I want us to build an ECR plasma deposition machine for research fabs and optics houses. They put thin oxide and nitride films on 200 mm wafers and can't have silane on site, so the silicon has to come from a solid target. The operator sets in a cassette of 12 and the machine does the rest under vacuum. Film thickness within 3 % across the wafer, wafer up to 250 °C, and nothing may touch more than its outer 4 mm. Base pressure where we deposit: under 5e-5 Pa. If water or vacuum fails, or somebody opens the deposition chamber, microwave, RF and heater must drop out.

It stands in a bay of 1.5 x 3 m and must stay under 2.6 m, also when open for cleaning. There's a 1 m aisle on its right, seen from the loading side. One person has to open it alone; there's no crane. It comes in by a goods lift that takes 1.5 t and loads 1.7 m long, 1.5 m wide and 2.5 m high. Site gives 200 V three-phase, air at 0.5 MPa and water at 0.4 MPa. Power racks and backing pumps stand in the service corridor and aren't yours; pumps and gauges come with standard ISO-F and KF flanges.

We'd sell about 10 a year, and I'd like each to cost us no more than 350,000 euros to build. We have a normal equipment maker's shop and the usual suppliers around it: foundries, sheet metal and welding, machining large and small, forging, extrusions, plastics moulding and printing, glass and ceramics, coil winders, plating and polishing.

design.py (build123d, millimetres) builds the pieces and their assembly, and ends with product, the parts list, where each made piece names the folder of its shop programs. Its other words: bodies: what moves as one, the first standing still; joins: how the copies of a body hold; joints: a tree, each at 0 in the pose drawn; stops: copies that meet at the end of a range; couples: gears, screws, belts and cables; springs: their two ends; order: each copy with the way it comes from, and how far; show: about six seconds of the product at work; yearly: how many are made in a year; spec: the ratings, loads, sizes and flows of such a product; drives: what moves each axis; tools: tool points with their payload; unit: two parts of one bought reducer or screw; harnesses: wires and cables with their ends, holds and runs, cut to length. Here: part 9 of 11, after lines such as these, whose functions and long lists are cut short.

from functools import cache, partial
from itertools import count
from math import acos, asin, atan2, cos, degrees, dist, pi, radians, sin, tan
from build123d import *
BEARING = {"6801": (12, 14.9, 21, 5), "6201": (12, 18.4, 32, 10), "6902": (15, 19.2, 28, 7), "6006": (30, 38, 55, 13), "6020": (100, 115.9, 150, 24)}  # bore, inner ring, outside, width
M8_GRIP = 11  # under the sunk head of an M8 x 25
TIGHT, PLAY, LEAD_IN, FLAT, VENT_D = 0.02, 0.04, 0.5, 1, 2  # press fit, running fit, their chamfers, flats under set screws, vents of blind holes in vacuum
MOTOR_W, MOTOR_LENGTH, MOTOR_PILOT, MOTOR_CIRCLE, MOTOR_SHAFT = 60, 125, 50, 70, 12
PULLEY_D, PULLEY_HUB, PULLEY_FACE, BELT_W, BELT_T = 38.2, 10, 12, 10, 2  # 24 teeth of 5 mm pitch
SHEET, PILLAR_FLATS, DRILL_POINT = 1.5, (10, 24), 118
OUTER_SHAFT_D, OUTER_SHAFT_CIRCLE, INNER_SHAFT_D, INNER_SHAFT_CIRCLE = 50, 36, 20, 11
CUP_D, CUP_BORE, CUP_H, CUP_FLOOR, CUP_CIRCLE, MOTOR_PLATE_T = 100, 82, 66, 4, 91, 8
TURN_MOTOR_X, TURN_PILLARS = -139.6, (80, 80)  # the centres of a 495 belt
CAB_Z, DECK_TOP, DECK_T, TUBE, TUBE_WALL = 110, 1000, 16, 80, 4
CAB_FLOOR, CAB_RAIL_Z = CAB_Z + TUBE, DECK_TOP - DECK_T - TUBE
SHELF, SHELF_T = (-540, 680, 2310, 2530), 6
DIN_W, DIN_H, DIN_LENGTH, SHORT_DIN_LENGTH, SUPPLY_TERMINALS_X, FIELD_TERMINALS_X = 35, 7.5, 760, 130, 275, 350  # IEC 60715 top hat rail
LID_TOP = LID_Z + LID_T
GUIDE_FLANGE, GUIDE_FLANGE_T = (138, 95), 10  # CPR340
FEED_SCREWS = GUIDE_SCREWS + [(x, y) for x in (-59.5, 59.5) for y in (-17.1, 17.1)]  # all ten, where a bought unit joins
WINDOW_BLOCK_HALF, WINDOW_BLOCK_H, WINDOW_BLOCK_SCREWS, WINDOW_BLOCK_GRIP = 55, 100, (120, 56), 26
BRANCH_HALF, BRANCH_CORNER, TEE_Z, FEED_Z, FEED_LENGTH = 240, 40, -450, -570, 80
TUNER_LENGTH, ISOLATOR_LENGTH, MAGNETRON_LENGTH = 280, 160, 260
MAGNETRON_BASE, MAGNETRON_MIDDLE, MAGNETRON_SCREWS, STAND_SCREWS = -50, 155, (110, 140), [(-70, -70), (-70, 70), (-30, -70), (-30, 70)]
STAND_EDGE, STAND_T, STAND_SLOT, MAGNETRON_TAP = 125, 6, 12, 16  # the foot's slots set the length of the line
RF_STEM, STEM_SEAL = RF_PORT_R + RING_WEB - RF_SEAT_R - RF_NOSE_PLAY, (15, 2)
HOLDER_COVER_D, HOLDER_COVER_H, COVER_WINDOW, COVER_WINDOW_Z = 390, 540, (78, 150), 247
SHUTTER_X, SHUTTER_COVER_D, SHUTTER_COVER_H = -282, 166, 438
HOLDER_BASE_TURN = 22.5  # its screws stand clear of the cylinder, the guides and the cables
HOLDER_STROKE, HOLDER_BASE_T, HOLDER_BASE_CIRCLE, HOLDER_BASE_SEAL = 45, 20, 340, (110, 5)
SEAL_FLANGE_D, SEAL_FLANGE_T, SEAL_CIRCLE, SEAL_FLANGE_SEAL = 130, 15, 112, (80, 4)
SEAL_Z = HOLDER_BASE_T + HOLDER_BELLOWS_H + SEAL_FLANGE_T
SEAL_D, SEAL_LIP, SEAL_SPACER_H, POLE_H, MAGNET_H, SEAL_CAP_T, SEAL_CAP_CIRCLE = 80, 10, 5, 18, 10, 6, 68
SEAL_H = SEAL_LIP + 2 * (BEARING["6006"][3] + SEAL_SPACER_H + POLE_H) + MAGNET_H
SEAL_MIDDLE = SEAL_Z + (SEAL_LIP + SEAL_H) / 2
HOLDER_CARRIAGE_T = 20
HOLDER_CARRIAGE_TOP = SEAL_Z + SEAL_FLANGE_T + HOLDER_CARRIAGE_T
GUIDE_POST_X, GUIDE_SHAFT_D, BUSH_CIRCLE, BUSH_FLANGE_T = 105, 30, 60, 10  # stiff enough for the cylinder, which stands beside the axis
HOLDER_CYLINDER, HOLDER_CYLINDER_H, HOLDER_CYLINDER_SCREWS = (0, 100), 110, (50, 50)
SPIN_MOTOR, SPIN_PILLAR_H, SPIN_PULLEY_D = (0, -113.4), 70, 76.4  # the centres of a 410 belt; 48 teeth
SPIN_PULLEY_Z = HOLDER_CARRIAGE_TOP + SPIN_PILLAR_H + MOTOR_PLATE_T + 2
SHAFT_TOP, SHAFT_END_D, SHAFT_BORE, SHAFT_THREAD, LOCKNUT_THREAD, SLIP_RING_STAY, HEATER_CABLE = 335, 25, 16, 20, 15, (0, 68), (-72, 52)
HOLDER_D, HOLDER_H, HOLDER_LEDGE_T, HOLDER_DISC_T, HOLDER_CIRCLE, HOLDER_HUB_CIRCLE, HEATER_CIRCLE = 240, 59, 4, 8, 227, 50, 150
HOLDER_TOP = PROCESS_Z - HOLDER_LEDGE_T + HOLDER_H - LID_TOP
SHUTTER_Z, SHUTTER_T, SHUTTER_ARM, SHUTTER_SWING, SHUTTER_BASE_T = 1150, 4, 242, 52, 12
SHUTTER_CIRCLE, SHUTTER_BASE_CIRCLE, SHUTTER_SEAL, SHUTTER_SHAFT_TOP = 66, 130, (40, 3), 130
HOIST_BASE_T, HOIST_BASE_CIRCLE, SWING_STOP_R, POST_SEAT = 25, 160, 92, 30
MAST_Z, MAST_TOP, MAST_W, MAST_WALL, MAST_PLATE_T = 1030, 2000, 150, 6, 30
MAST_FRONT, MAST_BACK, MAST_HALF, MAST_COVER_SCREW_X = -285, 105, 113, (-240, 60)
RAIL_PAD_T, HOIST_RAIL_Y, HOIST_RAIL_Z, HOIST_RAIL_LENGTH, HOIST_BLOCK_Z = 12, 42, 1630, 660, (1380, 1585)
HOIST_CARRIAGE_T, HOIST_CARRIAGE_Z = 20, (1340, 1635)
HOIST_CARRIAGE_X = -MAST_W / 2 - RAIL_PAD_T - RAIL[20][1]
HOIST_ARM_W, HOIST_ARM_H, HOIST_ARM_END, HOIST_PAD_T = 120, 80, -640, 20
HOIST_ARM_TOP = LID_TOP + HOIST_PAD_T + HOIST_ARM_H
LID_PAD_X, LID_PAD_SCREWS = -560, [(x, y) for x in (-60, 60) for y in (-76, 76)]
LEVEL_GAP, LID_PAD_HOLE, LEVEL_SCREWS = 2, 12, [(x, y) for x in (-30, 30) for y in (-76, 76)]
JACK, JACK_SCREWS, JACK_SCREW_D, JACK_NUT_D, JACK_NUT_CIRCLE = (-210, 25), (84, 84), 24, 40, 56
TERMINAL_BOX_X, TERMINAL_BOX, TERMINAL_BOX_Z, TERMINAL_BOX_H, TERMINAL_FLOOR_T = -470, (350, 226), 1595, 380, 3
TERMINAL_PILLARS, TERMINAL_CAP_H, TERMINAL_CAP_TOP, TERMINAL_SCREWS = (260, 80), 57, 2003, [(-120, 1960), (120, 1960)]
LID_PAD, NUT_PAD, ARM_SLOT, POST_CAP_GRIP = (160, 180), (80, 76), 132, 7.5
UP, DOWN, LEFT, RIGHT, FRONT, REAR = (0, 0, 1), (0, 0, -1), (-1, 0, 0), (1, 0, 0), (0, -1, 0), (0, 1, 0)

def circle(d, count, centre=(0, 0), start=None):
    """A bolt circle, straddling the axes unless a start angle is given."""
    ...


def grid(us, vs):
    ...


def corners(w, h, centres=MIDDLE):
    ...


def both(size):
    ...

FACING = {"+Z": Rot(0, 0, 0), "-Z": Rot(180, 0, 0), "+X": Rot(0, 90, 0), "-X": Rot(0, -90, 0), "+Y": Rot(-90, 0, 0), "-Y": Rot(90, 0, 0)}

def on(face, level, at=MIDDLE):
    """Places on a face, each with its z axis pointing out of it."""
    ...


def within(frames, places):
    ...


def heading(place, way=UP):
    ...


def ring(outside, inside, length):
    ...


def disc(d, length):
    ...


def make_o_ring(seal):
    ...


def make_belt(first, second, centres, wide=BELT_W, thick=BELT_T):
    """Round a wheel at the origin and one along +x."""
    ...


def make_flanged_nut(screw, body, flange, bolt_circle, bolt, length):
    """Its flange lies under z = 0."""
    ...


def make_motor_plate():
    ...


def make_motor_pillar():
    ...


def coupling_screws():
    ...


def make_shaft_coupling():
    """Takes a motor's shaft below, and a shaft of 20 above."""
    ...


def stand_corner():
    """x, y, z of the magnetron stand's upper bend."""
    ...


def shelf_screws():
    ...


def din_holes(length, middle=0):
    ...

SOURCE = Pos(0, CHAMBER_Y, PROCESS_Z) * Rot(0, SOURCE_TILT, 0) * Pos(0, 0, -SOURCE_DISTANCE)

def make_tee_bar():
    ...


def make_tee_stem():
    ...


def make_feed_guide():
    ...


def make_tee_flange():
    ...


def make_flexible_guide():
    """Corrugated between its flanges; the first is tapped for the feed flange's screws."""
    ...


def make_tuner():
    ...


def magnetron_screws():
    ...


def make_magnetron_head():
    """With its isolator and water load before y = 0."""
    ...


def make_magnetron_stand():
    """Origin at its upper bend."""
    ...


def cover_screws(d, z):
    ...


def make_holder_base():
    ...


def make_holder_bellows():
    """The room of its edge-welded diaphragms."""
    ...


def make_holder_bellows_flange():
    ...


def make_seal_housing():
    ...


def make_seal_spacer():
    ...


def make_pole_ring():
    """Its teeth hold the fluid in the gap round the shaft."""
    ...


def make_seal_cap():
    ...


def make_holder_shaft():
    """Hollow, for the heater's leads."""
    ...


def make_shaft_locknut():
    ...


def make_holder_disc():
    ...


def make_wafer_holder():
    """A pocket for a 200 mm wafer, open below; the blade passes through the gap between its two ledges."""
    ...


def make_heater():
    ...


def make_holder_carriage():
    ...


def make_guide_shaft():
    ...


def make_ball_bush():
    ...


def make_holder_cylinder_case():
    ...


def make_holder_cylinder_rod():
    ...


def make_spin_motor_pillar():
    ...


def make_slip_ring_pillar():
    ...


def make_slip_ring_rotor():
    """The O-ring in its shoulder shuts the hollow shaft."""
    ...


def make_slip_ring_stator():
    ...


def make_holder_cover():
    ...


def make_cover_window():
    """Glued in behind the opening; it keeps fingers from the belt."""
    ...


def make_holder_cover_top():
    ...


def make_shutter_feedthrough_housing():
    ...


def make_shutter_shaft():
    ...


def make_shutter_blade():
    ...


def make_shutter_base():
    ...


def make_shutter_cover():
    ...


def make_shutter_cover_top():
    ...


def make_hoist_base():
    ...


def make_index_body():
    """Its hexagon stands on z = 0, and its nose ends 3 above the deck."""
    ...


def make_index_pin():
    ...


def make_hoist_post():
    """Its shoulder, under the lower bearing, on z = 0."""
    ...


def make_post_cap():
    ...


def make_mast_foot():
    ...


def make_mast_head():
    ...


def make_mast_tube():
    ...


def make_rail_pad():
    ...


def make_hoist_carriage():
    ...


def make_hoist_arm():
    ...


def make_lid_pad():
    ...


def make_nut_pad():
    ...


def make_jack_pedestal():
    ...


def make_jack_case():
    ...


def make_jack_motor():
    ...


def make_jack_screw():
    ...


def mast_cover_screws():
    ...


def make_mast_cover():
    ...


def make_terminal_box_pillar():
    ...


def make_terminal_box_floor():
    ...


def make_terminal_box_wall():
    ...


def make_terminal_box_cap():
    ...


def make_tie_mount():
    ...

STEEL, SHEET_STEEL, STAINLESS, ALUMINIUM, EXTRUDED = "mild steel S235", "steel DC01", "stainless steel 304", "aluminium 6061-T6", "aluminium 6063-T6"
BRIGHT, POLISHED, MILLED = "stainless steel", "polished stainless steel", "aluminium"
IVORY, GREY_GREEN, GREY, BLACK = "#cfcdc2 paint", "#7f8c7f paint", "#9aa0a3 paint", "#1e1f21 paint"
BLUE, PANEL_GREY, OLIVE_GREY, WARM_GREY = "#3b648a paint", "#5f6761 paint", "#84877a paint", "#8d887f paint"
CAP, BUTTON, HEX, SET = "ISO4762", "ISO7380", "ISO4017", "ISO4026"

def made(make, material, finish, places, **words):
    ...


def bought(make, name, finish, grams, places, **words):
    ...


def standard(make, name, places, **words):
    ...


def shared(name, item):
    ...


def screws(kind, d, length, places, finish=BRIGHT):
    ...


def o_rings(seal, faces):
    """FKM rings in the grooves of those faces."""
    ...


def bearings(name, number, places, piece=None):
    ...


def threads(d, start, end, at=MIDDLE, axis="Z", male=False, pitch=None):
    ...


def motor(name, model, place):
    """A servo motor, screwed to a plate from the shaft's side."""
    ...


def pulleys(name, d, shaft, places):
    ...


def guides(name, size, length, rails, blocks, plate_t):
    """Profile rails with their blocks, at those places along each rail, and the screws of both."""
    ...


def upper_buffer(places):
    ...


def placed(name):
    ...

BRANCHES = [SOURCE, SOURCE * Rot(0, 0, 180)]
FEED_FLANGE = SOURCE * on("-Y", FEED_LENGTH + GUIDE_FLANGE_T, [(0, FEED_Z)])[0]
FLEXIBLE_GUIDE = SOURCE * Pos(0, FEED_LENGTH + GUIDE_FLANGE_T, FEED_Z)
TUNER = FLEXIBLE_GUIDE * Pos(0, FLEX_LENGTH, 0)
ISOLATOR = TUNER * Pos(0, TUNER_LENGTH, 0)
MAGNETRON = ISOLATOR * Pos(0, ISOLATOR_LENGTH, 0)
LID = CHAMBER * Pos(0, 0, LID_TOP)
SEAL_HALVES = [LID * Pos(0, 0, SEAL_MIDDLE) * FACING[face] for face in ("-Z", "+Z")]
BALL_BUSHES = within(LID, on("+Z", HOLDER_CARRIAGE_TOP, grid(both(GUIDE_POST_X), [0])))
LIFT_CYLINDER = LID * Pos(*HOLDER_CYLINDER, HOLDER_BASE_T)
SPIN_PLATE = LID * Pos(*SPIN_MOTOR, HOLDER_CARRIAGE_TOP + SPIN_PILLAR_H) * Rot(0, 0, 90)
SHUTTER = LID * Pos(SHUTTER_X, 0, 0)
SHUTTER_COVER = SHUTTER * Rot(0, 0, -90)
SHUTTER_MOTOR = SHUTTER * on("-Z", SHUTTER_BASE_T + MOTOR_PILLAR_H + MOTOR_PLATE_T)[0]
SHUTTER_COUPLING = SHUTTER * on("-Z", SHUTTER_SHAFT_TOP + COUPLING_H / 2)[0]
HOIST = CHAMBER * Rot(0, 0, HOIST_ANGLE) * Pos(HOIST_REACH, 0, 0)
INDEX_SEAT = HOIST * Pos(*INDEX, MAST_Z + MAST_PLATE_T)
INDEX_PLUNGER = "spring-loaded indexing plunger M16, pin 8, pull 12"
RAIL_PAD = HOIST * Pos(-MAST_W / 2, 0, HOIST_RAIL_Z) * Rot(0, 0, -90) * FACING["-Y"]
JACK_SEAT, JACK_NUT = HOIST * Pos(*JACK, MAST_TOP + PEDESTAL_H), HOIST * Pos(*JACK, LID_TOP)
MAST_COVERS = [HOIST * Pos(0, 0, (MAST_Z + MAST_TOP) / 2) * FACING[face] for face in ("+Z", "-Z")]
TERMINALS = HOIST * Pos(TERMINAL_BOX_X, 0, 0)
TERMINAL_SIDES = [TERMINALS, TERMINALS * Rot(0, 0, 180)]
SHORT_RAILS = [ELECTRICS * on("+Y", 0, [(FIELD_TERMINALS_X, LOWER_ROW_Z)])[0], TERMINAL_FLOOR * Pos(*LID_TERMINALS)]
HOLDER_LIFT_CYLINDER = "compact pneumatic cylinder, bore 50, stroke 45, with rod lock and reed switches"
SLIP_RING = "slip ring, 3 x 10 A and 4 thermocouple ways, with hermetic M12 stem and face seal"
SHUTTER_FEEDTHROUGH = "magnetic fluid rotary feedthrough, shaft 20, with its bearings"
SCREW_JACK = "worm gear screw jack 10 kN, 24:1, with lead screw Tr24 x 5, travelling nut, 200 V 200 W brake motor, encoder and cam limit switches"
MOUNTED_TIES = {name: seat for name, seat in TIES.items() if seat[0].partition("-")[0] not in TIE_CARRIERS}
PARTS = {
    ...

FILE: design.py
    "Feed flange screw": screws(CAP, 6, 20, within(FEED_FLANGE, on("+Z", GUIDE_FLANGE_T, FEED_SCREWS))),
    "Tee bar": made(make_tee_bar, EXTRUDED, MILLED, within(SOURCE, on("+Y", GUIDE_FLANGE_T - WINDOW_BLOCK_HALF, [(0, TEE_Z)]))),
    "Tee flange": made(make_tee_flange, ALUMINIUM, MILLED, within(BRANCHES, on("+Y", WINDOW_BLOCK_HALF - GUIDE_FLANGE_T, [(0, TEE_Z)]))),
    "Tee stem": made(make_tee_stem, EXTRUDED, MILLED, within(SOURCE, on("+Z", FEED_Z))),
    "Feed guide": made(make_feed_guide, EXTRUDED, MILLED, within(SOURCE, on("-Y", FEED_LENGTH, [(0, FEED_Z)]))),
    "Flexible guide": bought(make_flexible_guide, "flexible twistable waveguide WR340, 200 long, CPR340 flanges, 3 kW, silvered brass in a rubber jacket", "#2a2b2d paint", 1300, [FLEXIBLE_GUIDE],
                             threads=threads(6, 0, GUIDE_FLANGE_T, FEED_SCREWS, "Y")),
    "Tuner screw": screws(CAP, 6, 20, within(TUNER, on("-Y", -GUIDE_FLANGE_T, FEED_SCREWS))),
    "Tuner": bought(make_tuner, "automatic three-stub tuner WR340, 2.45 GHz 1 kW, 24 V", MILLED, 6000, [TUNER], threads=[t for y in (0, TUNER_LENGTH - GUIDE_FLANGE_T) for t in threads(6, y, y + GUIDE_FLANGE_T, FEED_SCREWS, "Y")]),
    "Isolator screw": screws(CAP, 6, 20, within(ISOLATOR, on("+Y", GUIDE_FLANGE_T, FEED_SCREWS))),
    "Magnetron head": bought(make_magnetron_head, "magnetron head 2.45 GHz 1 kW with isolator and water load, WR340, water cooled", GREY, 13000, [MAGNETRON], threads=threads(6, MAGNETRON_BASE, MAGNETRON_BASE + MAGNETRON_TAP, magnetron_screws())),
    "Magnetron stand": made(make_magnetron_stand, STEEL, GREY_GREEN, [Pos(*stand_corner())]),
    "Magnetron screw": screws(CAP, 6, 20, within(MAGNETRON, on("-Z", MAGNETRON_BASE - STAND_T, magnetron_screws()))),
    "Stand screw": screws(CAP, 6, 20, on("+Z", CAB_FLOOR + SHELF_T + STAND_T, shelf_screws()[0])),
    # Wafer holder
    "Holder base": made(make_holder_base, STAINLESS, BRIGHT, [LID]),
    "Holder base seal": o_rings(HOLDER_BASE_SEAL, [LID * FACING["-Z"]]),
    "Holder base screw": screws(CAP, 8, 25, within(LID, on("+Z", M8_GRIP, circle(HOLDER_BASE_CIRCLE, 4, start=HOLDER_BASE_TURN)))),
    "Holder bellows": made(make_holder_bellows, "stainless steel 316L", BRIGHT, within(LID, on("+Z", HOLDER_BASE_T))),
    "Holder bellows flange": made(make_holder_bellows_flange, STAINLESS, BRIGHT, within(LID, on("+Z", SEAL_Z - SEAL_FLANGE_T))),
    "Seal housing": made(make_seal_housing, STAINLESS, BRIGHT, within(LID, on("+Z", SEAL_Z))),
    "Seal housing O-ring": shared("O-ring 76x4", o_rings(SEAL_FLANGE_SEAL, within(LID, on("-Z", SEAL_Z)))),
    **bearings("Holder bearing", "6006", within(SEAL_HALVES, on("+Z", MAGNET_H / 2 + POLE_H + SEAL_SPACER_H))),
    "Seal spacer": made(make_seal_spacer, STAINLESS, BRIGHT, within(SEAL_HALVES, on("+Z", MAGNET_H / 2 + POLE_H))),
    "Pole ring": made(make_pole_ring, "stainless steel 430", BRIGHT, within(SEAL_HALVES, on("+Z", MAGNET_H / 2))),
    "Pole O-ring": standard(partial(make_o_ring, (53.5, 2)), "ORING 51.5x2", within(SEAL_HALVES, on("+Z", (MAGNET_H + POLE_H) / 2)), material="rubber FKM"),
    "Seal magnet": bought(partial(ring, 54.8, 40, MAGNET_H), "ring magnet SmCo 54.8 x 40 x 10, axial", "nickel", 92, within(LID, on("+Z", SEAL_MIDDLE - MAGNET_H / 2))),
    "Seal cap": made(make_seal_cap, STAINLESS, BRIGHT, within(LID, on("+Z", SEAL_Z + SEAL_H))),
    "Seal cap screw": screws(CAP, 4, 12, within(LID, on("+Z", SEAL_Z + SEAL_H + SEAL_CAP_T, circle(SEAL_CAP_CIRCLE, 3)))),
    "Holder shaft": made(make_holder_shaft, "stainless steel 17-4PH", BRIGHT, [LID], threads=threads(30, SEAL_Z + SEAL_H + 15, SEAL_Z + SEAL_H, male=True)),
    "Shaft locknut": bought(make_shaft_locknut, "self-locking bearing nut M30 x 1.5", "steel", 60, within(LID, on("+Z", SEAL_Z + SEAL_H)), threads=threads(30, 0, 12)),
    "Holder disc": made(make_holder_disc, STAINLESS, BRIGHT, within(LID, on("+Z", HOLDER_TOP))),
    "Holder hub screw": screws(CAP, 5, 16, within(LID, on("+Z", HOLDER_TOP + HOLDER_DISC_T + 10, circle(HOLDER_HUB_CIRCLE, 4)))),
    "Wafer holder": made(make_wafer_holder, STAINLESS, BRIGHT, within(LID, on("+Z", HOLDER_TOP - HOLDER_H))),
    "Heater": bought(make_heater, "sheathed radiant heater plate 200 V 1000 W with reflector, control and limit thermocouples", BRIGHT, 2200, within(LID, on("+Z", HOLDER_TOP)), threads=threads(4, 0, -10, circle(HEATER_CIRCLE, 3))),
    "Holder disc screw": screws(CAP, 4, 16, within(LID, on("+Z", HOLDER_TOP + HOLDER_DISC_T, circle(HOLDER_CIRCLE, 6) + circle(HEATER_CIRCLE, 3)))),
    "Holder carriage": made(make_holder_carriage, ALUMINIUM, "black anodised aluminium", within(LID, on("+Z", SEAL_Z + SEAL_FLANGE_T)), threads=threads(6, HOLDER_CARRIAGE_T, 0, corners(*TURN_PILLARS, [SPIN_MOTOR]) + [SLIP_RING_STAY])),
    "Seal housing screw": screws(CAP, 6, 35, within(LID, on("+Z", HOLDER_CARRIAGE_TOP - HOLDER_CARRIAGE_T / 2, circle(SEAL_CIRCLE, 6, start=0)))),
    "Guide shaft": bought(make_guide_shaft, "hardened linear shaft 30 x 220, M16 stud", "steel", 1250, within(LID, on("+Z", HOLDER_BASE_T, grid(both(GUIDE_POST_X), [0]))), threads=threads(16, 0, -18, male=True)),
    "Ball bush": bought(make_ball_bush, "flanged linear ball bush 30 x 45 x 123", "steel", 680, BALL_BUSHES),
    "Ball bush screw": screws(CAP, 6, 20, within(BALL_BUSHES, on("+Z", BUSH_FLANGE_T, circle(BUSH_CIRCLE, 4)))),
    "Holder cylinder case": bought(make_holder_cylinder_case, HOLDER_LIFT_CYLINDER, MILLED, 950, [LIFT_CYLINDER]),
    "Holder cylinder rod": bought(make_holder_cylinder_rod, HOLDER_LIFT_CYLINDER, "chrome", 330, [LIFT_CYLINDER], threads=threads(10, SEAL_Z + SEAL_FLANGE_T - HOLDER_BASE_T, SEAL_Z + SEAL_FLANGE_T - HOLDER_BASE_T - 20)),
    "Holder cylinder screw": screws(CAP, 6, 120, within(LIFT_CYLINDER, on("+Z", HOLDER_CYLINDER_H, corners(*HOLDER_CYLINDER_SCREWS)))),
    "Holder rod screw": screws(HEX, 10, 35, within(LID, on("+Z", HOLDER_CARRIAGE_TOP, [HOLDER_CYLINDER]))),
    "Spin motor pillar": made(make_spin_motor_pillar, STAINLESS, BRIGHT, within(SPIN_PLATE, on("+Z", -SPIN_PILLAR_H, corners(*TURN_PILLARS))), threads=threads(6, 0, -9, male=True)),
    "Spin motor plate": shared("Motor plate", made(make_motor_plate, ALUMINIUM, MILLED, [SPIN_PLATE])),
    "Spin plate screw": screws(CAP, 6, 20, within(SPIN_PLATE, on("+Z", MOTOR_PLATE_T, corners(*TURN_PILLARS)))),
    **motor("Spin motor", "Gear motor", SPIN_PLATE),
    **pulleys("Spin motor pulley", PULLEY_D, MOTOR_SHAFT, within(SPIN_PLATE, on("+Z", MOTOR_PLATE_T + 2))),
    **pulleys("Holder pulley", SPIN_PULLEY_D, SHAFT_END_D, [LID * Pos(0, 0, SPIN_PULLEY_Z) * Rot(0, 0, 90)]),

    "Spin belt": bought(partial(make_belt, SPIN_PULLEY_D, PULLEY_D, -SPIN_MOTOR[1]), "timing belt 410-5M-10", "black rubber", 16, [LID * Pos(0, 0, SPIN_PULLEY_Z + PULLEY_HUB + 2) * Rot(0, 0, -90)], material="rubber CR"),
    "Slip ring rotor": bought(make_slip_ring_rotor, SLIP_RING, BRIGHT, 120, within(LID, on("+Z", SHAFT_TOP)), threads=threads(12, 0, -15, male=True)),
    "Slip ring seal": shared("Stem seal", o_rings(STEM_SEAL, within(LID, on("-Z", SHAFT_TOP)))),
    "Slip ring stator": bought(make_slip_ring_stator, SLIP_RING, "black plastic", 200, within(LID, on("+Z", SHAFT_TOP))),
    "Slip ring pillar": made(make_slip_ring_pillar, STAINLESS, BRIGHT, within(LID, on("+Z", HOLDER_CARRIAGE_TOP, [SLIP_RING_STAY])), threads=threads(6, 0, -9, male=True)),
    "Slip ring screw": screws(CAP, 6, 12, within(LID, on("+Z", SHAFT_TOP + 14, [SLIP_RING_STAY]))),
    "Holder cover": made(make_holder_cover, STAINLESS, POLISHED, [LID]),
    "Cover window": made(make_cover_window, "PC", "clear", [LID]),
    "Holder cover top": made(make_holder_cover_top, STAINLESS, POLISHED, within(LID, on("+Z", HOLDER_COVER_H))),
    "Holder cover screw": screws(BUTTON, 4, 8, within(LID, cover_screws(HOLDER_COVER_D, HOLDER_BASE_T / 2))),
    # Shutter
    "Shutter feedthrough housing": bought(make_shutter_feedthrough_housing, SHUTTER_FEEDTHROUGH, BRIGHT, 1000, [SHUTTER]),
    "Shutter shaft": bought(make_shutter_shaft, SHUTTER_FEEDTHROUGH, BRIGHT, 1300, [SHUTTER], threads=threads(4, SHUTTER_Z + SHUTTER_T - LID_TOP, SHUTTER_Z + SHUTTER_T - LID_TOP + 12, circle(INNER_SHAFT_CIRCLE, 3))),
    "Shutter feedthrough seal": o_rings(SHUTTER_SEAL, [SHUTTER * FACING["-Z"]]),
    "Shutter feedthrough screw": screws(CAP, 6, 20, within(SHUTTER, on("+Z", 10, circle(SHUTTER_CIRCLE, 4)))),
    "Shutter blade": made(make_shutter_blade, STAINLESS, BRIGHT, within(SHUTTER, on("+Z", SHUTTER_Z - LID_TOP))),
    "Shutter blade screw": screws(CAP, 4, 12, within(SHUTTER, on("-Z", SHUTTER_Z - LID_TOP, circle(INNER_SHAFT_CIRCLE, 3)))),
    "Shutter base": made(make_shutter_base, ALUMINIUM, MILLED, [SHUTTER_COVER], threads=threads(6, SHUTTER_BASE_T, 0, corners(*TURN_PILLARS))),
    "Shutter base screw": screws(CAP, 6, 20, within(SHUTTER, on("+Z", SHUTTER_BASE_T, circle(SHUTTER_BASE_CIRCLE, 4, start=0)))),
    "Shutter motor pillar": shared("Motor pillar", made(make_motor_pillar, STAINLESS, BRIGHT, within(SHUTTER, on("+Z", SHUTTER_BASE_T, corners(*TURN_PILLARS))), threads=threads(6, 0, -9, male=True))),
    "Shutter motor plate": shared("Motor plate", made(make_motor_plate, ALUMINIUM, MILLED, [SHUTTER_MOTOR])),
    "Shutter plate screw": screws(CAP, 6, 20, within(SHUTTER_MOTOR, on("-Z", 0, corners(*TURN_PILLARS)))),
    **motor("Shutter motor", "Gear motor", SHUTTER_MOTOR),
    "Shutter coupling": shared("Shaft coupling", made(make_shaft_coupling, STAINLESS, BRIGHT, [SHUTTER_COUPLING])),
    "Shutter coupling set screw": screws(SET, 6, 10, [SHUTTER_COUPLING * on("+Y", d / 2 - FLAT + 10, [at])[0] for d, at in zip((MOTOR_SHAFT, INNER_SHAFT_D), coupling_screws())]),
    "Shutter cover": made(make_shutter_cover, STAINLESS, POLISHED, [SHUTTER_COVER]),
    "Shutter cover top": made(make_shutter_cover_top, STAINLESS, POLISHED, within(SHUTTER, on("+Z", SHUTTER_COVER_H))),
    "Shutter cover screw": screws(BUTTON, 4, 8, within(SHUTTER_COVER, cover_screws(SHUTTER_COVER_D, SHUTTER_BASE_T / 2))),
    # Lid hoist
    "Hoist base": made(make_hoist_base, "structural steel S355", IVORY, within(HOIST, on("+Z", DECK_TOP))),
    "Hoist base screw": screws(CAP, 12, 30, within(HOIST, on("+Z", DECK_TOP + HOIST_BASE_T - 12.5, circle(HOIST_BASE_CIRCLE, 8)))),
    "Swing stop pin": shared("Dowel 12x40", standard(partial(disc, 12, 40), "ISO2338 12x40", within(HOIST, on("+Z", DECK_TOP + 2, [(-SWING_STOP_R, 0)])))),
    "Hoist post": made(make_hoist_post, "structural steel S355", "steel", within(HOIST, on("+Z", MAST_Z))),
    **bearings("Mast bearing", "6020", [HOIST * Pos(0, 0, z) for z in (MAST_Z, MAST_TOP - BEARING["6020"][3])]),
    "Post cap": made(make_post_cap, STEEL, "blackened steel", within(HOIST, on("+Z", MAST_TOP))),
    "Post cap screw": screws(CAP, 12, 30, within(HOIST, on("+Z", MAST_TOP + POST_CAP_GRIP))),
    "Mast foot": made(make_mast_foot, STEEL, GREY, within(HOIST, on("+Z", MAST_Z))),
    "Index plunger body": bought(make_index_body, INDEX_PLUNGER, "blackened steel", 70, [INDEX_SEAT], threads=threads(16, 0, -MAST_PLATE_T, male=True)),
    "Index plunger pin": bought(make_index_pin, INDEX_PLUNGER, "black plastic", 45, [INDEX_SEAT]),
    "Mast tube": made(make_mast_tube, STEEL, GREY, within(HOIST, on("+Z", MAST_Z + MAST_PLATE_T))),
    "Mast head": made(make_mast_head, STEEL, GREY, within(HOIST, on("+Z", MAST_TOP - MAST_PLATE_T))),
    "Rail pad": made(make_rail_pad, STEEL, GREY, [RAIL_PAD]),
    **guides("Hoist", 20, HOIST_RAIL_LENGTH, within(RAIL_PAD, on("+Z", RAIL_PAD_T, grid(both(HOIST_RAIL_Y), [0]))), [z - HOIST_RAIL_Z for z in HOIST_BLOCK_Z], HOIST_CARRIAGE_T - 5.5),
    "Hoist buffer": upper_buffer(within(HOIST, on("-Z", MAST_TOP - MAST_PLATE_T, [(HOIST_CARRIAGE_X - HOIST_CARRIAGE_T / 2, 0)]))),
    "Hoist carriage": made(make_hoist_carriage, STEEL, BLACK, [HOIST * Pos(HOIST_CARRIAGE_X, 0, HOIST_CARRIAGE_Z[0])]),
    "Hoist arm": made(make_hoist_arm, STEEL, BLACK, within(HOIST, on("+Z", HOIST_ARM_TOP - HOIST_ARM_H / 2)), threads=threads(6, HOIST_ARM_H / 2, HOIST_ARM_H / 2 - 6, corners(*TERMINAL_PILLARS, [(TERMINAL_BOX_X, 0)]))),
    "Lid pad": made(make_lid_pad, STEEL, BLACK, [HOIST * Pos(LID_PAD_X, 0, LID_TOP + LEVEL_GAP)]),
    "Lid pad screw": screws(HEX, 10, 35, within(HOIST * Pos(LID_PAD_X, 0, LID_TOP), on("+Z", HOIST_PAD_T, LID_PAD_SCREWS))),
    "Levelling screw": screws(HEX, 10, 35, within(HOIST * Pos(LID_PAD_X, 0, LID_TOP), on("+Z", 35, LEVEL_SCREWS))),
    "Nut pad": made(make_nut_pad, STEEL, BLACK, [JACK_NUT]),
    "Jack nut": bought(partial(make_flanged_nut, JACK_SCREW_D, JACK_NUT_D, 70, JACK_NUT_CIRCLE, 6, 36), SCREW_JACK, "bronze", 550, [JACK_NUT]),
    "Jack nut screw": screws(CAP, 6, 20, within(JACK_NUT, on("-Z", -10, circle(JACK_NUT_CIRCLE, 4)))),
    "Jack pedestal": made(make_jack_pedestal, ALUMINIUM, MILLED, [HOIST * Pos(*JACK, MAST_TOP)]),
    "Jack case": bought(make_jack_case, SCREW_JACK, "#565b72 paint", 5500, [JACK_SEAT], threads=threads(8, 0, 20, corners(*JACK_SCREWS))),
    "Jack motor": bought(make_jack_motor, SCREW_JACK, BLACK, 5000, [JACK_SEAT]),
    "Jack screw": bought(make_jack_screw, SCREW_JACK, "steel", 3600, [JACK_SEAT]),
    "Jack case screw": screws(CAP, 8, 150, within(HOIST, on("-Z", MAST_TOP - MAST_PLATE_T, corners(*JACK_SCREWS, [JACK])))),
    "Mast cover": made(make_mast_cover, SHEET_STEEL, WARM_GREY, MAST_COVERS),
    "Mast cover screw": screws(BUTTON, 5, 10, within(MAST_COVERS, on("+Y", MAST_HALF + SHEET, mast_cover_screws()))),
    "Terminal box pillar": made(make_terminal_box_pillar, STAINLESS, BRIGHT, within(TERMINALS, on("+Z", HOIST_ARM_TOP, corners(*TERMINAL_PILLARS))), threads=threads(6, 0, -9, male=True)),
    "Terminal box floor": made(make_terminal_box_floor, SHEET_STEEL, BLUE, within(TERMINALS, on("+Z", TERMINAL_BOX_Z))),
    "Terminal box wall": made(make_terminal_box_wall, SHEET_STEEL, BLUE, within(TERMINAL_SIDES, on("+Z", TERMINAL_BOX_Z))),
    "Terminal box screw": screws(CAP, 6, 12, within(TERMINALS, on("+Z", TERMINAL_BOX_Z + TERMINAL_FLOOR_T, corners(*TERMINAL_PILLARS)))),
    "Box rail screw": screws(BUTTON, 4, 8, within(SHORT_RAILS[1], on("+Z", 1, grid(din_holes(SHORT_DIN_LENGTH), [0])))),
    "Terminal box cap": made(make_terminal_box_cap, STAINLESS, BRIGHT, within(TERMINALS, on("+Z", TERMINAL_CAP_TOP))),
    "Terminal cap screw": screws(BUTTON, 3, 8, within(TERMINAL_SIDES, on("-Y", -TERMINAL_BOX[1] / 2 - SHEET, TERMINAL_SCREWS))),
    # Cable holders
    "Tie mount": bought(make_tie_mount, "self-adhesive cable tie mount 28 x 28", "white plastic", 2.5, [place for _, place, _, _ in MOUNTED_TIES.values()]),
}

if __name__ == "__main__":
    assembly = Compound(children=[
        *placed("Left beam"),  # Left beam
        *placed("Right beam"),  # Right beam
        *placed("Beam cap"),  # Beam cap
        *placed("Base tie"),  # Base tie
        *placed("Foot bar"),  # Foot bar
        *placed("Frame post"),  # Frame post
        *placed("Rear post"),  # Rear post
        *placed("Valve post"),  # Valve post
        *placed("Station post"),  # Station post
        *placed("Short rail"),  # Short rail
        *placed("Front side rail"),  # Front side rail
        *placed("Rear side rail"),  # Rear side rail
        *placed("Cross rail"),  # Cross rail
        *placed("Lashing lug"),  # Lashing lug
        *placed("Cable hook"),  # Cable hook
        *placed("Front caster fork"),  # Front caster fork
        *placed("Front caster wheel"),  # Front caster wheel
        *placed("Front caster screw"),  # Cap screw M6x12
        *placed("Foot block"),  # Foot block
        *placed("Foot block screw"),  # Cap screw M8x70
        *placed("Front levelling foot"),  # Front levelling foot
        *placed("Tread plate"),  # Tread plate
        *placed("Tread screw"),  # Cap screw M8x25
        *placed("Table"),  # Table
        *placed("Table screw"),  # Cap screw M8x25
        *placed("Sill"),  # Sill
        *placed("Left jamb"),  # Left jamb
        *placed("Right jamb"),  # Right jamb
        *placed("Header"),  # Header
        *placed("Sill screw"),  # Cap screw M5x20
        *placed("Lock floor"),  # Lock floor
        *placed("Lock flange"),  # Lock flange
        *placed("Lock left wall"),  # Lock left wall
        *placed("Lock right wall"),  # Lock right wall
        *placed("Lock back"),  # Lock back
        *placed("Lock roof"),  # Lock roof
        *placed("Lock nozzle"),  # Lock nozzle
        *placed("Lock gauge stub"),  # Chamber stub
        *placed("Roughing stub"),  # Lock stub
        *placed("Vent stub"),  # Lock stub
        *placed("Lock floor screw"),  # Hexagon bolt M10x35
        *placed("Door seal"),  # Door seal
        *placed("Door"),  # Door
        *placed("Door pane seal"),  # Pane seal
        *placed("Door pane"),  # Door pane
        *placed("Pane cushion"),  # Pane seal
        *placed("Window frame"),  # Window frame
        *placed("Window frame screw"),  # Button screw M3x12
        *placed("Hinge leaf"),  # Hinge leaf
        *placed("Hinge leaf screw"),  # Hinge leaf screw
        *placed("Hinge block"),  # Hinge block
        *placed("Hinge block screw"),  # Cap screw M6x35
        *placed("Hinge bearing inner ring"),  # Hinge bearing inner ring
        *placed("Hinge bearing outer ring"),  # Hinge bearing outer ring
        *placed("Hinge shim"),  # Hinge shim
        *placed("Drive pin"),  # Drive pin
        *placed("Hinge pin"),  # Hinge pin
        *placed("Knuckle set screw"),  # Set screw M6x10
        *placed("Door flag"),  # Door flag
        *placed("Door flag screw"),  # Cap screw M4x25
        *placed("Door switch"),  # Door switch
        *placed("Door knob"),  # Door knob
        *placed("Door actuator case"),  # Door actuator case
        *placed("Door actuator pinion"),  # Door actuator pinion
        *placed("Door actuator screw"),  # Cap screw M6x20
        *placed("Pinion set screw"),  # Set screw M6x10
        *placed("Solenoid block"),  # Solenoid block
        *placed("Solenoid block screw"),  # Cap screw M5x16
        *placed("Lock gauge"),  # Vacuum gauge
        *placed("Vent valve"),  # Vent valve
        *placed("Foreline trap"),  # Foreline trap
        *placed("Trap bracket"),  # Trap bracket
        *placed("Trap screw"),  # Button screw M5x10
        *placed("Trap bracket screw"),  # Cap screw M6x12
        *placed("Isolation valve"),  # Isolation valve
        *placed("Isolation valve coil"),  # Isolation valve coil
        *placed("Lift bellows flange"),  # Lift bellows flange
        *placed("Lift flange seal"),  # O-ring 57x3
        *placed("Lift bellows"),  # Lift bellows
        *placed("Lift shaft"),  # Lift shaft
        *placed("Lift neck"),  # Lift neck
        *placed("Lift neck screw"),  # Cap screw M6x35
        *placed("Lift head plate"),  # Lift head plate
        *placed("Lift head screw"),  # Cap screw M6x20
        *placed("Lift spine"),  # Lift spine
        *placed("Spine top screw"),  # Cap screw M6x20
        *placed("Lift foot plate"),  # Lift foot plate
        *placed("Spine foot screw"),  # Cap screw M6x20
        *placed("Lift rail"),  # Lift rail
        *placed("Lift rail screw"),  # Cap screw M4x25
        *placed("Lift block"),  # Lift block
        *placed("Lift block screw"),  # Cap screw M4x16
        *placed("Lift carriage"),  # Lift carriage
        *placed("Lift shaft screw"),  # Cap screw M5x20
        *placed("Lift ball screw"),  # Lift ball screw
        *placed("Lift ball nut"),  # Lift ball nut
        *placed("Lift nut screw"),  # Cap screw M5x20
        *placed("Lift bearing inner ring"),  # Lift bearing inner ring
        *placed("Lift bearing outer ring"),  # Lift bearing outer ring
        *placed("Lift motor case"),  # Brake servo motor case
        *placed("Lift motor shaft"),  # Brake servo motor shaft
        *placed("Lift motor screw"),  # Cap screw M5x16
        *placed("Lift pulley"),  # Timing pulley 24T
        *placed("Lift pulley set screw"),  # Set screw M4x8
        *placed("Lift belt"),  # Lift belt
        *placed("Lift lower buffer"),  # Lift lower buffer
        *placed("Lift upper buffer"),  # Upper buffer
        *placed("Lift sensor"),  # Lift sensor
        *placed("Lift sensor screw"),  # Cap screw M4x25
        *placed("Lift guard"),  # Lift guard
        *placed("Lift guard screw"),  # Button screw M4x8
        *placed("Grommet"),  # Grommet
        *placed("Lift cover"),  # Lift cover
        *placed("Lift cover screw"),  # Button screw M4x8
        *placed("Cassette platform"),  # Cassette platform
        *placed("Platform screw"),  # Cap screw M5x20
        *placed("Cassette pin"),  # Cassette pin
        *placed("Cassette plate"),  # Cassette plate
        *placed("Cassette comb"),  # Cassette comb
        *placed("Cassette stop bar"),  # Cassette stop bar
        *placed("Cassette screw"),  # Cap screw M4x12
        *placed("Wafer"),  # Wafer
        *placed("Slit valve body"),  # Slit valve body
        *placed("Slit gate"),  # Slit gate
        *placed("Slit gate seal"),  # Slit gate seal
        *placed("Slit port seal"),  # Slit port seal
        *placed("Slit bonnet seal"),  # Slit bonnet seal
        *placed("Slit drive case"),  # Slit drive case
        *placed("Slit drive slide"),  # Slit drive slide
        *placed("Slit drive rods"),  # Slit drive rods
        *placed("Slit gate screw"),  # Cap screw M6x35
        *placed("Slit drive seal"),  # Slit drive seal
        *placed("Slit drive screw"),  # Cap screw M6x20
        *placed("Slit port screw"),  # Cap screw M8x25
        *placed("Slit bonnet screw"),  # Cap screw M8x25
        *placed("Transfer chamber"),  # Transfer chamber
        *placed("Transfer nozzle"),  # Transfer nozzle
        *placed("Transfer gauge stub"),  # Transfer stub
        *placed("Transfer roughing stub"),  # Transfer stub
        *placed("Transfer vent stub"),  # Transfer stub
        *placed("Transfer gauge"),  # Vacuum gauge
        *placed("Transfer leg"),  # Transfer leg
        *placed("Transfer leg screw"),  # Cap screw M12x30
        *placed("Transfer lid seal"),  # Transfer lid seal
        *placed("Transfer lid"),  # Transfer lid
        *placed("Transfer lid screw"),  # Cap screw M8x25
        *placed("Robot feedthrough housing"),  # Robot feedthrough housing
        *placed("Robot outer shaft"),  # Robot outer shaft
        *placed("Robot inner shaft"),  # Robot inner shaft
        *placed("Robot feedthrough seal"),  # O-ring 76x4
        *placed("Robot feedthrough screw"),  # Cap screw M8x25
        *placed("Turret pulley"),  # Turret pulley
        *placed("Turret cup"),  # Turret cup
        *placed("Turret cup screw"),  # Cap screw M4x25
        *placed("Reach motor plate"),  # Reach motor plate
        *placed("Reach plate screw"),  # Cap screw M4x16
        *placed("Reach motor case"),  # Gear motor case
        *placed("Reach motor shaft"),  # Gear motor shaft
        *placed("Reach motor screw"),  # Cap screw M5x16
        *placed("Reach coupling"),  # Shaft coupling
        *placed("Reach coupling set screw"),  # Set screw M6x10
        *placed("Turn motor pillar"),  # Motor pillar
        *placed("Turn motor plate"),  # Turn motor plate
        *placed("Turn plate screw"),  # Cap screw M6x20
        *placed("Turn motor case"),  # Gear motor case
        *placed("Turn motor shaft"),  # Gear motor shaft
        *placed("Turn motor screw"),  # Cap screw M5x16
        *placed("Turn pulley"),  # Timing pulley 24T
        *placed("Turn pulley set screw"),  # Set screw M4x8
        *placed("Turn belt"),  # Turn belt
        *placed("Turn guard"),  # Turn guard
        *placed("Turn guard screw"),  # Button screw M4x8
        *placed("Upper arm"),  # Upper arm
        *placed("Shoulder pulley"),  # Shoulder pulley
        *placed("Shoulder pulley screw"),  # Cap screw M4x25
        *placed("Upper arm belt"),  # Upper arm belt
        *placed("Upper arm idler"),  # Belt idler
        *placed("Upper arm idler screw"),  # Cap screw M5x16
        *placed("Upper arm lid"),  # Upper arm lid
        *placed("Upper arm lid screw"),  # Cap screw M4x16
        *placed("Elbow post"),  # Elbow post
        *placed("Elbow post screw"),  # Cap screw M4x12
        *placed("Elbow bearing inner ring"),  # Arm bearing inner ring
        *placed("Elbow bearing outer ring"),  # Arm bearing outer ring
        *placed("Elbow hub"),  # Elbow hub
        *placed("Forearm"),  # Forearm
        *placed("Forearm screw"),  # Button screw M3x12
        *placed("Elbow pulley"),  # Elbow pulley
        *placed("Elbow pulley set screw"),  # Set screw M4x8
        *placed("Wrist bearing inner ring"),  # Arm bearing inner ring
        *placed("Wrist bearing outer ring"),  # Arm bearing outer ring
        *placed("Wrist hub"),  # Wrist hub
        *placed("Wrist washer"),  # Wrist washer
        *placed("Wrist screw"),  # Button screw M5x10
        *placed("Forearm belt"),  # Forearm belt
        *placed("Forearm idler"),  # Belt idler
        *placed("Forearm idler screw"),  # Button screw M5x10
        *placed("Forearm lid"),  # Forearm lid
        *placed("Forearm lid screw"),  # Button screw M3x8
        *placed("Robot blade"),  # Robot blade
        *placed("Robot blade screw"),  # Button screw M3x12
        *placed("Front base rail"),  # Front base rail
        *placed("Rear base rail"),  # Rear base rail
        *placed("Wing base rail"),  # Wing base rail
        *placed("Front top rail"),  # Front top rail
        *placed("Rear top rail"),  # Rear top rail
        *placed("Wing top rail"),  # Wing top rail
        *placed("Long rail"),  # Long rail
        *placed("Wing side rail"),  # Wing side rail
        *placed("Corner post"),  # Corner post
        *placed("Side post"),  # Side post
        *placed("Deck"),  # Deck
        *placed("Shelf"),  # Shelf
        *placed("Matcher plate"),  # Matcher plate
        *placed("Gas plinth"),  # Gas plinth
        *placed("Foot boss"),  # Foot boss
        *placed("Rear levelling foot"),  # Rear levelling foot
        *placed("Foot locknut"),  # Nut M20
        *placed("Dock boss"),  # Dock boss
        *placed("Dock nut"),  # Nut M12
        *placed("Dock screw"),  # Cap screw M12x30
        *placed("Rear caster fork"),  # Rear caster fork
        *placed("Rear caster wheel"),  # Rear caster wheel
        *placed("Rear caster screw"),  # Cap screw M6x12
        *placed("Front panel"),  # Front panel
        *placed("Left panel"),  # Left panel
        *placed("Right panel"),  # Right panel
        *placed("Wing panel"),  # Wing panel
        *placed("Rear panel"),  # Rear panel
        *placed("Panel screw"),  # Button screw M5x10
        *placed("Stop button"),  # Stop button
        *placed("Ring nut"),  # Ring nut
        *placed("Stop box"),  # Stop box
        *placed("Stop box screw"),  # Button screw M5x10
        *placed("IO station"),  # IO station
        *placed("IO station screw"),  # Button screw M5x10
        *placed("Panel switch"),  # Panel switch
        *placed("Panel switch screw"),  # Cap screw M4x25
        *placed("Utility panel"),  # Utility panel
        *placed("Utility panel screw"),  # Button screw M5x10
        *placed("Water filter head"),  # Water filter head
        *placed("Water filter bowl"),  # Water filter bowl
        *placed("Water manifold"),  # Water manifold
        *placed("Hose connector"),  # Hose connector
        *placed("Loop flow switch"),  # Loop flow switch
        *placed("Port plug"),  # Port plug
        *placed("Stop cock"),  # Stop cock
        *placed("Air regulator"),  # Air regulator
        *placed("Flow switch"),  # Flow switch
        *placed("Flow switch valve"),  # Flow switch valve
        *placed("Utility screw"),  # Button screw M5x10
        *placed("Electrics plate"),  # Electrics plate
        *placed("Electrics plate screw"),  # Cap screw M6x12
        *placed("Plate lug"),  # Plate lug
        *placed("Plate lug screw"),  # Cap screw M6x12
        *placed("Earth washer"),  # Earth washer
        *placed("Earth screw"),  # Cap screw M6x12
        *placed("Long DIN rail"),  # Long DIN rail
        *placed("Short DIN rail"),  # Short DIN rail
        *placed("DIN rail screw"),  # Button screw M4x8
        *placed("Wireway"),  # Wireway
        *placed("Wireway screw"),  # Button screw M4x8
        *placed("Wireway lid"),  # Wireway lid
        *placed("Main breaker"),  # Main breaker
        *placed("Breaker handle"),  # Breaker handle
        *placed("Branch breaker"),  # Branch breaker
        *placed("Safety contactor"),  # Safety contactor
        *placed("Heater cut-out"),  # Heater cut-out
        *placed("Heater relay"),  # Heater relay
        *placed("Power supply"),  # Power supply
        *placed("Terminal row"),  # Terminal row
        *placed("Sequencer"),  # Sequencer
        *placed("Servo drive"),  # Servo drive
        *placed("Board spacer"),  # Board spacer
        *placed("Interlock board"),  # Interlock board
        *placed("Board screw"),  # Button screw M3x8
        *placed("Cable tray"),  # Cable tray
        *placed("Tray screw"),  # Button screw M5x10
        *placed("Connector plate"),  # Connector plate
        *placed("Connector plate screw"),  # Cap screw M6x12
        *placed("Multipole coupler"),  # Multipole coupler
        *placed("High voltage coupler"),  # High voltage coupler
        *placed("RF coupler"),  # RF coupler
        *placed("Cable gland"),  # Cable gland
        *placed("Gland nut"),  # Gland nut
        *placed("Electric unit screw"),  # Button screw M5x10
        *placed("Gas box"),  # Gas box
        *placed("Gas panel"),  # Gas panel
        *placed("Gas box screw"),  # Cap screw M6x12
        *placed("Mass flow controller"),  # Mass flow controller
        *placed("Gas valve"),  # Gas valve
        *placed("Gas bulkhead"),  # Gas bulkhead
        *placed("Bulkhead nut"),  # Bulkhead nut
        *placed("Face seal gland"),  # Face seal gland
        *placed("Gas inlet tube"),  # Gas inlet tube
        *placed("Gas stub"),  # Gas stub
        *placed("Exhaust collar"),  # Exhaust collar
        *placed("Gas unit screw"),  # Button screw M4x8
        *placed("Gas box cover"),  # Gas box cover
        *placed("Gas cover screw"),  # Button screw M4x8
        *placed("Chamber floor"),  # Chamber floor
        *placed("Chamber leg"),  # Chamber leg
        *placed("Chamber leg screw"),  # Cap screw M12x30
        *placed("Chamber shell"),  # Chamber shell
        *placed("Chamber flange"),  # Chamber flange
        *placed("Slit port"),  # Slit port
        *placed("Pump duct"),  # Pump duct
        *placed("Pump downpipe"),  # Pump downpipe
        *placed("Pump flange"),  # Pump flange
        *placed("Source nozzle"),  # Source nozzle
        *placed("Nozzle flange"),  # Nozzle flange
        *placed("Viewport stub"),  # Viewport stub
        *placed("Ion gauge stub"),  # Chamber stub
        *placed("RF stub"),  # Chamber stub
        *placed("Process roughing stub"),  # Chamber stub
        *placed("Process vent stub"),  # Chamber stub
        *placed("Manometer stub"),  # Lock stub
        *placed("Switch tab"),  # Switch tab
        *placed("Lid switch"),  # Lid switch
        *placed("Lid switch screw"),  # Cap screw M5x20
        *placed("Ion gauge"),  # Ion gauge
        *placed("Manometer"),  # Manometer
        *placed("Sight glass seal"),  # O-ring 57x3
        *placed("Sight glass"),  # Sight glass
        *placed("Sight glass cushion"),  # O-ring 57x3
        *placed("Sight ring"),  # Sight ring
        *placed("Sight ring screw"),  # Cap screw M4x25
        *placed("Sensor plate"),  # Sensor plate
        *placed("Sensor plate screw"),  # Cap screw M4x25
        *placed("Wafer sensor"),  # Wafer sensor
        *placed("Wall liner"),  # Wall liner
        *placed("Lid seal"),  # Lid seal
        *placed("Chamber lid"),  # Chamber lid
        *placed("Lid switch key"),  # Lid switch key
        *placed("Lid pillar"),  # Lid pillar
        *placed("Lid guide"),  # Lid guide
        *placed("Lid guide screw"),  # Cap screw M6x20
        *placed("Small gate valve body"),  # Small gate valve body
        *placed("Small gate valve gate"),  # Small gate valve gate
        *placed("Small gate valve screw"),  # Hexagon bolt M10x35
        *placed("ISO160 centring ring"),  # ISO160 centring ring
        *placed("Small turbo pump"),  # Small turbo pump
        *placed("Small turbo screw"),  # Hexagon bolt M10x35
        *placed("Main gate valve body"),  # Main gate valve body
        *placed("Main gate valve gate"),  # Main gate valve gate
        *placed("Main gate valve screw"),  # Hexagon bolt M10x35
        *placed("ISO250 centring ring"),  # ISO250 centring ring
        *placed("Main turbo pump"),  # Main turbo pump
        *placed("Main turbo screw"),  # Hexagon bolt M10x35
        *placed("KF25 centring ring"),  # KF25 centring ring
        *placed("KF25 clamp half"),  # KF25 clamp half
        *placed("KF25 angle valve body"),  # KF25 angle valve body
        *placed("KF25 angle valve poppet"),  # KF25 angle valve poppet
        *placed("KF25 bellows flange"),  # KF25 bellows flange
        *placed("KF25 pipe clamp half"),  # KF25 pipe clamp half
        *placed("KF25 pipe clamp screw"),  # Cap screw M8x70
        *placed("KF40 centring ring"),  # KF40 centring ring
        *placed("KF40 clamp half"),  # KF40 clamp half
        *placed("KF40 angle valve body"),  # KF40 angle valve body
        *placed("KF40 angle valve poppet"),  # KF40 angle valve poppet
        *placed("KF40 bellows flange"),  # KF40 bellows flange
        *placed("KF40 pipe clamp half"),  # KF40 pipe clamp half
        *placed("KF40 pipe clamp screw"),  # Cap screw M8x70
        *placed("KF25 tee"),  # KF25 tee
        *placed("KF25 weld flange"),  # KF25 weld flange
        *placed("KF40 weld flange"),  # KF40 weld flange
        *placed("Lock foreline"),  # Lock foreline
        *placed("Transfer foreline"),  # Transfer foreline
        *placed("Main foreline"),  # Main foreline
        *placed("Roughing line"),  # Roughing line
        *placed("Source flange"),  # Source flange
        *placed("Source seal"),  # Source seal
        *placed("Source screw"),  # Hexagon bolt M10x35
        *placed("Plasma chamber"),  # Plasma chamber
        *placed("Jacket baffle"),  # Jacket baffle
        *placed("Water jacket"),  # Water jacket
        *placed("Water elbow"),  # Water elbow
        *placed("Source liner"),  # Source liner
        *placed("Lower shield"),  # Lower shield
        *placed("Outer shield"),  # Outer shield
        *placed("Upper shield"),  # Upper shield
        *placed("Shield screw"),  # Cap screw M5x100
        *placed("Target insulator"),  # Target insulator
        *placed("Backing ring"),  # Backing ring
        *placed("Backing sleeve"),  # Backing sleeve
        *placed("Stem socket"),  # Stem socket
        *placed("Target"),  # Target
        *placed("RF feedthrough"),  # RF feedthrough
        *placed("RF stem seal"),  # Stem seal
        *placed("RF matcher"),  # RF matcher
        *placed("Matcher screw"),  # Button screw M5x10
        *placed("Tie rod"),  # Tie rod M12x410
        *placed("Short spacer"),  # Short spacer
        *placed("Long spacer"),  # Long spacer
        *placed("Tie rod nut"),  # Nut M12
        *placed("Yoke plate"),  # Yoke plate
        *placed("Pole piece"),  # Pole piece
        *placed("Magnet coil"),  # Magnet coil
        *placed("Cooling plate"),  # Cooling plate
        *placed("Cooling tube"),  # Cooling tube
        *placed("Coil jacket"),  # Coil jacket
        *placed("Clamp plate"),  # Clamp plate
        *placed("Coil thermostat"),  # Coil thermostat
        *placed("Window block"),  # Window block
        *placed("Window block screw"),  # Cap screw M6x35
        *placed("Window block seal"),  # Window seal
        *placed("Microwave window"),  # Microwave window
        *placed("Window cushion"),  # Window seal
        *placed("Branch leg"),  # Branch leg
        *placed("Branch corner"),  # Branch corner
        *placed("Branch side"),  # Branch side
        *placed("Guide flange"),  # Guide flange
        *placed("Guide flange screw"),  # Cap screw M6x20
        *placed("Feed flange"),  # Feed flange
        *placed("Feed flange screw"),  # Cap screw M6x20
        *placed("Tee bar"),  # Tee bar
        *placed("Tee flange"),  # Tee flange
        *placed("Tee stem"),  # Tee stem
        *placed("Feed guide"),  # Feed guide
        *placed("Flexible guide"),  # Flexible guide
        *placed("Tuner screw"),  # Cap screw M6x20
        *placed("Tuner"),  # Tuner
        *placed("Isolator screw"),  # Cap screw M6x20
        *placed("Magnetron head"),  # Magnetron head
        *placed("Magnetron stand"),  # Magnetron stand
        *placed("Magnetron screw"),  # Cap screw M6x20
        *placed("Stand screw"),  # Cap screw M6x20
        *placed("Holder base"),  # Holder base
        *placed("Holder base seal"),  # Holder base seal
        *placed("Holder base screw"),  # Cap screw M8x25
        *placed("Holder bellows"),  # Holder bellows
        *placed("Holder bellows flange"),  # Holder bellows flange
        *placed("Seal housing"),  # Seal housing
        *placed("Seal housing O-ring"),  # O-ring 76x4
        *placed("Holder bearing inner ring"),  # Holder bearing inner ring
        *placed("Holder bearing outer ring"),  # Holder bearing outer ring
        *placed("Seal spacer"),  # Seal spacer
        *placed("Pole ring"),  # Pole ring
        *placed("Pole O-ring"),  # Pole O-ring
        *placed("Seal magnet"),  # Seal magnet
        *placed("Seal cap"),  # Seal cap
        *placed("Seal cap screw"),  # Cap screw M4x12
        *placed("Holder shaft"),  # Holder shaft
        *placed("Shaft locknut"),  # Shaft locknut
        *placed("Holder disc"),  # Holder disc
        *placed("Holder hub screw"),  # Cap screw M5x16
        *placed("Wafer holder"),  # Wafer holder
        *placed("Heater"),  # Heater
        *placed("Holder disc screw"),  # Cap screw M4x16
        *placed("Holder carriage"),  # Holder carriage
        *placed("Seal housing screw"),  # Cap screw M6x35
        *placed("Guide shaft"),  # Guide shaft
        *placed("Ball bush"),  # Ball bush
        *placed("Ball bush screw"),  # Cap screw M6x20
        *placed("Holder cylinder case"),  # Holder cylinder case
        *placed("Holder cylinder rod"),  # Holder cylinder rod
        *placed("Holder cylinder screw"),  # Cap screw M6x120
        *placed("Holder rod screw"),  # Hexagon bolt M10x35
        *placed("Spin motor pillar"),  # Spin motor pillar
        *placed("Spin motor plate"),  # Motor plate
        *placed("Spin plate screw"),  # Cap screw M6x20
        *placed("Spin motor case"),  # Gear motor case
        *placed("Spin motor shaft"),  # Gear motor shaft
        *placed("Spin motor screw"),  # Cap screw M5x16
        *placed("Spin motor pulley"),  # Timing pulley 24T
        *placed("Spin motor pulley set screw"),  # Set screw M4x8
        *placed("Holder pulley"),  # Timing pulley 48T
        *placed("Holder pulley set screw"),  # Set screw M4x8
        *placed("Spin belt"),  # Spin belt
        *placed("Slip ring rotor"),  # Slip ring rotor
        *placed("Slip ring seal"),  # Stem seal
        *placed("Slip ring stator"),  # Slip ring stator
        *placed("Slip ring pillar"),  # Slip ring pillar
        *placed("Slip ring screw"),  # Cap screw M6x12
        *placed("Holder cover"),  # Holder cover
        *placed("Cover window"),  # Cover window
        *placed("Holder cover top"),  # Holder cover top
        *placed("Holder cover screw"),  # Button screw M4x8
        *placed("Shutter feedthrough housing"),  # Shutter feedthrough housing
        *placed("Shutter shaft"),  # Shutter shaft
        *placed("Shutter feedthrough seal"),  # Shutter feedthrough seal
        *placed("Shutter feedthrough screw"),  # Cap screw M6x20
        *placed("Shutter blade"),  # Shutter blade
        *placed("Shutter blade screw"),  # Cap screw M4x12
        *placed("Shutter base"),  # Shutter base
        *placed("Shutter base screw"),  # Cap screw M6x20
        *placed("Shutter motor pillar"),  # Motor pillar
        *placed("Shutter motor plate"),  # Motor plate
        *placed("Shutter plate screw"),  # Cap screw M6x20
        *placed("Shutter motor case"),  # Gear motor case
        *placed("Shutter motor shaft"),  # Gear motor shaft
        *placed("Shutter motor screw"),  # Cap screw M5x16
        *placed("Shutter coupling"),  # Shaft coupling
        *placed("Shutter coupling set screw"),  # Set screw M6x10
        *placed("Shutter cover"),  # Shutter cover
        *placed("Shutter cover top"),  # Shutter cover top
        *placed("Shutter cover screw"),  # Button screw M4x8
        *placed("Hoist base"),  # Hoist base
        *placed("Hoist base screw"),  # Cap screw M12x30
        *placed("Swing stop pin"),  # Dowel 12x40
        *placed("Hoist post"),  # Hoist post
        *placed("Mast bearing inner ring"),  # Mast bearing inner ring
        *placed("Mast bearing outer ring"),  # Mast bearing outer ring
        *placed("Post cap"),  # Post cap
        *placed("Post cap screw"),  # Cap screw M12x30
        *placed("Mast foot"),  # Mast foot
        *placed("Index plunger body"),  # Index plunger body
        *placed("Index plunger pin"),  # Index plunger pin
        *placed("Mast tube"),  # Mast tube
        *placed("Mast head"),  # Mast head
        *placed("Rail pad"),  # Rail pad
        *placed("Hoist rail"),  # Hoist rail
        *placed("Hoist rail screw"),  # Cap screw M5x20
        *placed("Hoist block"),  # Hoist block
        *placed("Hoist block screw"),  # Cap screw M5x20
        *placed("Hoist buffer"),  # Upper buffer
        *placed("Hoist carriage"),  # Hoist carriage
        *placed("Hoist arm"),  # Hoist arm
        *placed("Lid pad"),  # Lid pad
        *placed("Lid pad screw"),  # Hexagon bolt M10x35
        *placed("Levelling screw"),  # Hexagon bolt M10x35
        *placed("Nut pad"),  # Nut pad
        *placed("Jack nut"),  # Jack nut
        *placed("Jack nut screw"),  # Cap screw M6x20
        *placed("Jack pedestal"),  # Jack pedestal
        *placed("Jack case"),  # Jack case
        *placed("Jack motor"),  # Jack motor
        *placed("Jack screw"),  # Jack screw
        *placed("Jack case screw"),  # Cap screw M8x150
        *placed("Mast cover"),  # Mast cover
        *placed("Mast cover screw"),  # Button screw M5x10
        *placed("Terminal box pillar"),  # Terminal box pillar
        *placed("Terminal box floor"),  # Terminal box floor
        *placed("Terminal box wall"),  # Terminal box wall
        *placed("Terminal box screw"),  # Cap screw M6x12
        *placed("Box rail screw"),  # Button screw M4x8
        *placed("Terminal box cap"),  # Terminal box cap
        *placed("Terminal cap screw"),  # Button screw M3x8
        *placed("Tie mount"),  # Tie mount
    ])


# ======== How the copies are joined, put together and moved ========


def numbered():
    """The names of each item's copies; the assembly lists the items in the same order."""
    names, counts = {}, {}
    for item, part in PARTS.items():
        piece = part.get("name", item)
        first = counts.get(piece, 0)
        counts[piece] = first + len(part["places"])
        names[item] = [f"{piece}-{k + 1}" for k in range(first, counts[piece])]
    return names


COPIES = numbered()
ITEM_OF = {copy: item for item, names in COPIES.items() for copy in names}


def copies(*names):
    """All copies of each item; with a number, that copy of the item."""
    found = []
    for name in names:
        item, _, number = name.rpartition("-")
        found += COPIES[name] if name in COPIES else [COPIES[item][int(number) - 1] if item in COPIES else name]
    return found


def mounts(*names):
    return [f"Tie mount-{list(MOUNTED_TIES).index(name) + 1}" for name in names]


def some(name, *numbers):
    return [f"{name}-{k}" for k in numbers]


def each(how, host, *names):
    """Every copy of those pieces is joined to the host."""
    return [[copy, copies(host)[0], how] for copy in copies(*names)]


def paired(how, name, host):
    """The copies of a piece, shared out evenly among those of the host."""
    guests, hosts = copies(name), copies(host)
    return [[guest, hosts[k * len(hosts) // len(guests)], how] for k, guest in enumerate(guests)]


def place_of(name):
    copy = copies(name)[0]
    return PARTS[ITEM_OF[copy]]["places"][COPIES[ITEM_OF[copy]].index(copy)]


def put(way, travel, *names):
    """One step a piece, all from one side."""
    return [{"put": copies(name), "from": way, "travel": travel} for name in names]


def unit(way, travel, *names):
    """The parts of a bought unit, in one step."""
    return [{"put": copies(*names), "from": way, "travel": travel}]


def fit(*names, way=UP, travel=30, more=0):
    """Each copy comes in along an axis of its own: screws, seals, stubs. A screw travels its length, and more out of a recess."""
    steps = {}
    for copy in copies(*names):
        name, side = ITEM_OF[copy], heading(place_of(copy), way)
        steps.setdefault((name, *side), {"put": [], "from": side, "travel": PARTS[name].get("travel", travel) + more})["put"].append(copy)
    return list(steps.values())


def singly(*names, then=None, **words):
    """One a step, where they stand round something. then: a second move on the way out."""
    steps = [fit(name, **words)[0] for item in names for name in (some(item, *range(1, len(COPIES[item]) + 1)) if item in COPIES else [item])]
    return [{"put": step["put"], "path": [[step["travel"] * v for v in step["from"]], then]} for step in steps] if then else steps


def wound(name):
    return [{"put": copies(name), "in_place": "wound"}]


def group(name, way, travel, first, *steps):
    """A sub-assembly that is built aside on its first piece, then brought in."""
    return [{"group": name, "steps": [{"put": copies(first)}, *steps]}, {"put": ["@" + name], "from": way, "travel": travel}]


PIPE_FLANGES = {**{pipe: [f"KF25 bellows flange-{k}", f"KF25 weld flange-{k}"] for k, pipe in enumerate(("Lock foreline", "Transfer foreline", "Roughing line"), 1)},
                "Main foreline": ["KF40 bellows flange", "KF40 weld flange", "KF25 weld flange-4"]}

JOINS = [
    # Front frame and door surround: MIG and TIG fillets
    *each("weld", "Left beam", "Base tie", "Foot bar", "Valve post", "Station post", "Lashing lug", *some("Beam cap", 1, 3), "Frame post-1", "Rear post-1"),
    *each("weld", "Right beam", "Base tie", "Foot bar", "Cable hook", *some("Beam cap", 2, 4), *some("Frame post", 2, 3), "Rear post-2"),
    *each("weld", "Short rail", "Frame post-1", "Valve post"),
    *each("weld", "Front side rail-1", "Frame post-1", "Station post"),
    *each("weld", "Front side rail-2", "Valve post", "Cross rail-1"),
    *each("weld", "Front side rail-3", "Frame post-2", "Cross rail-1"),
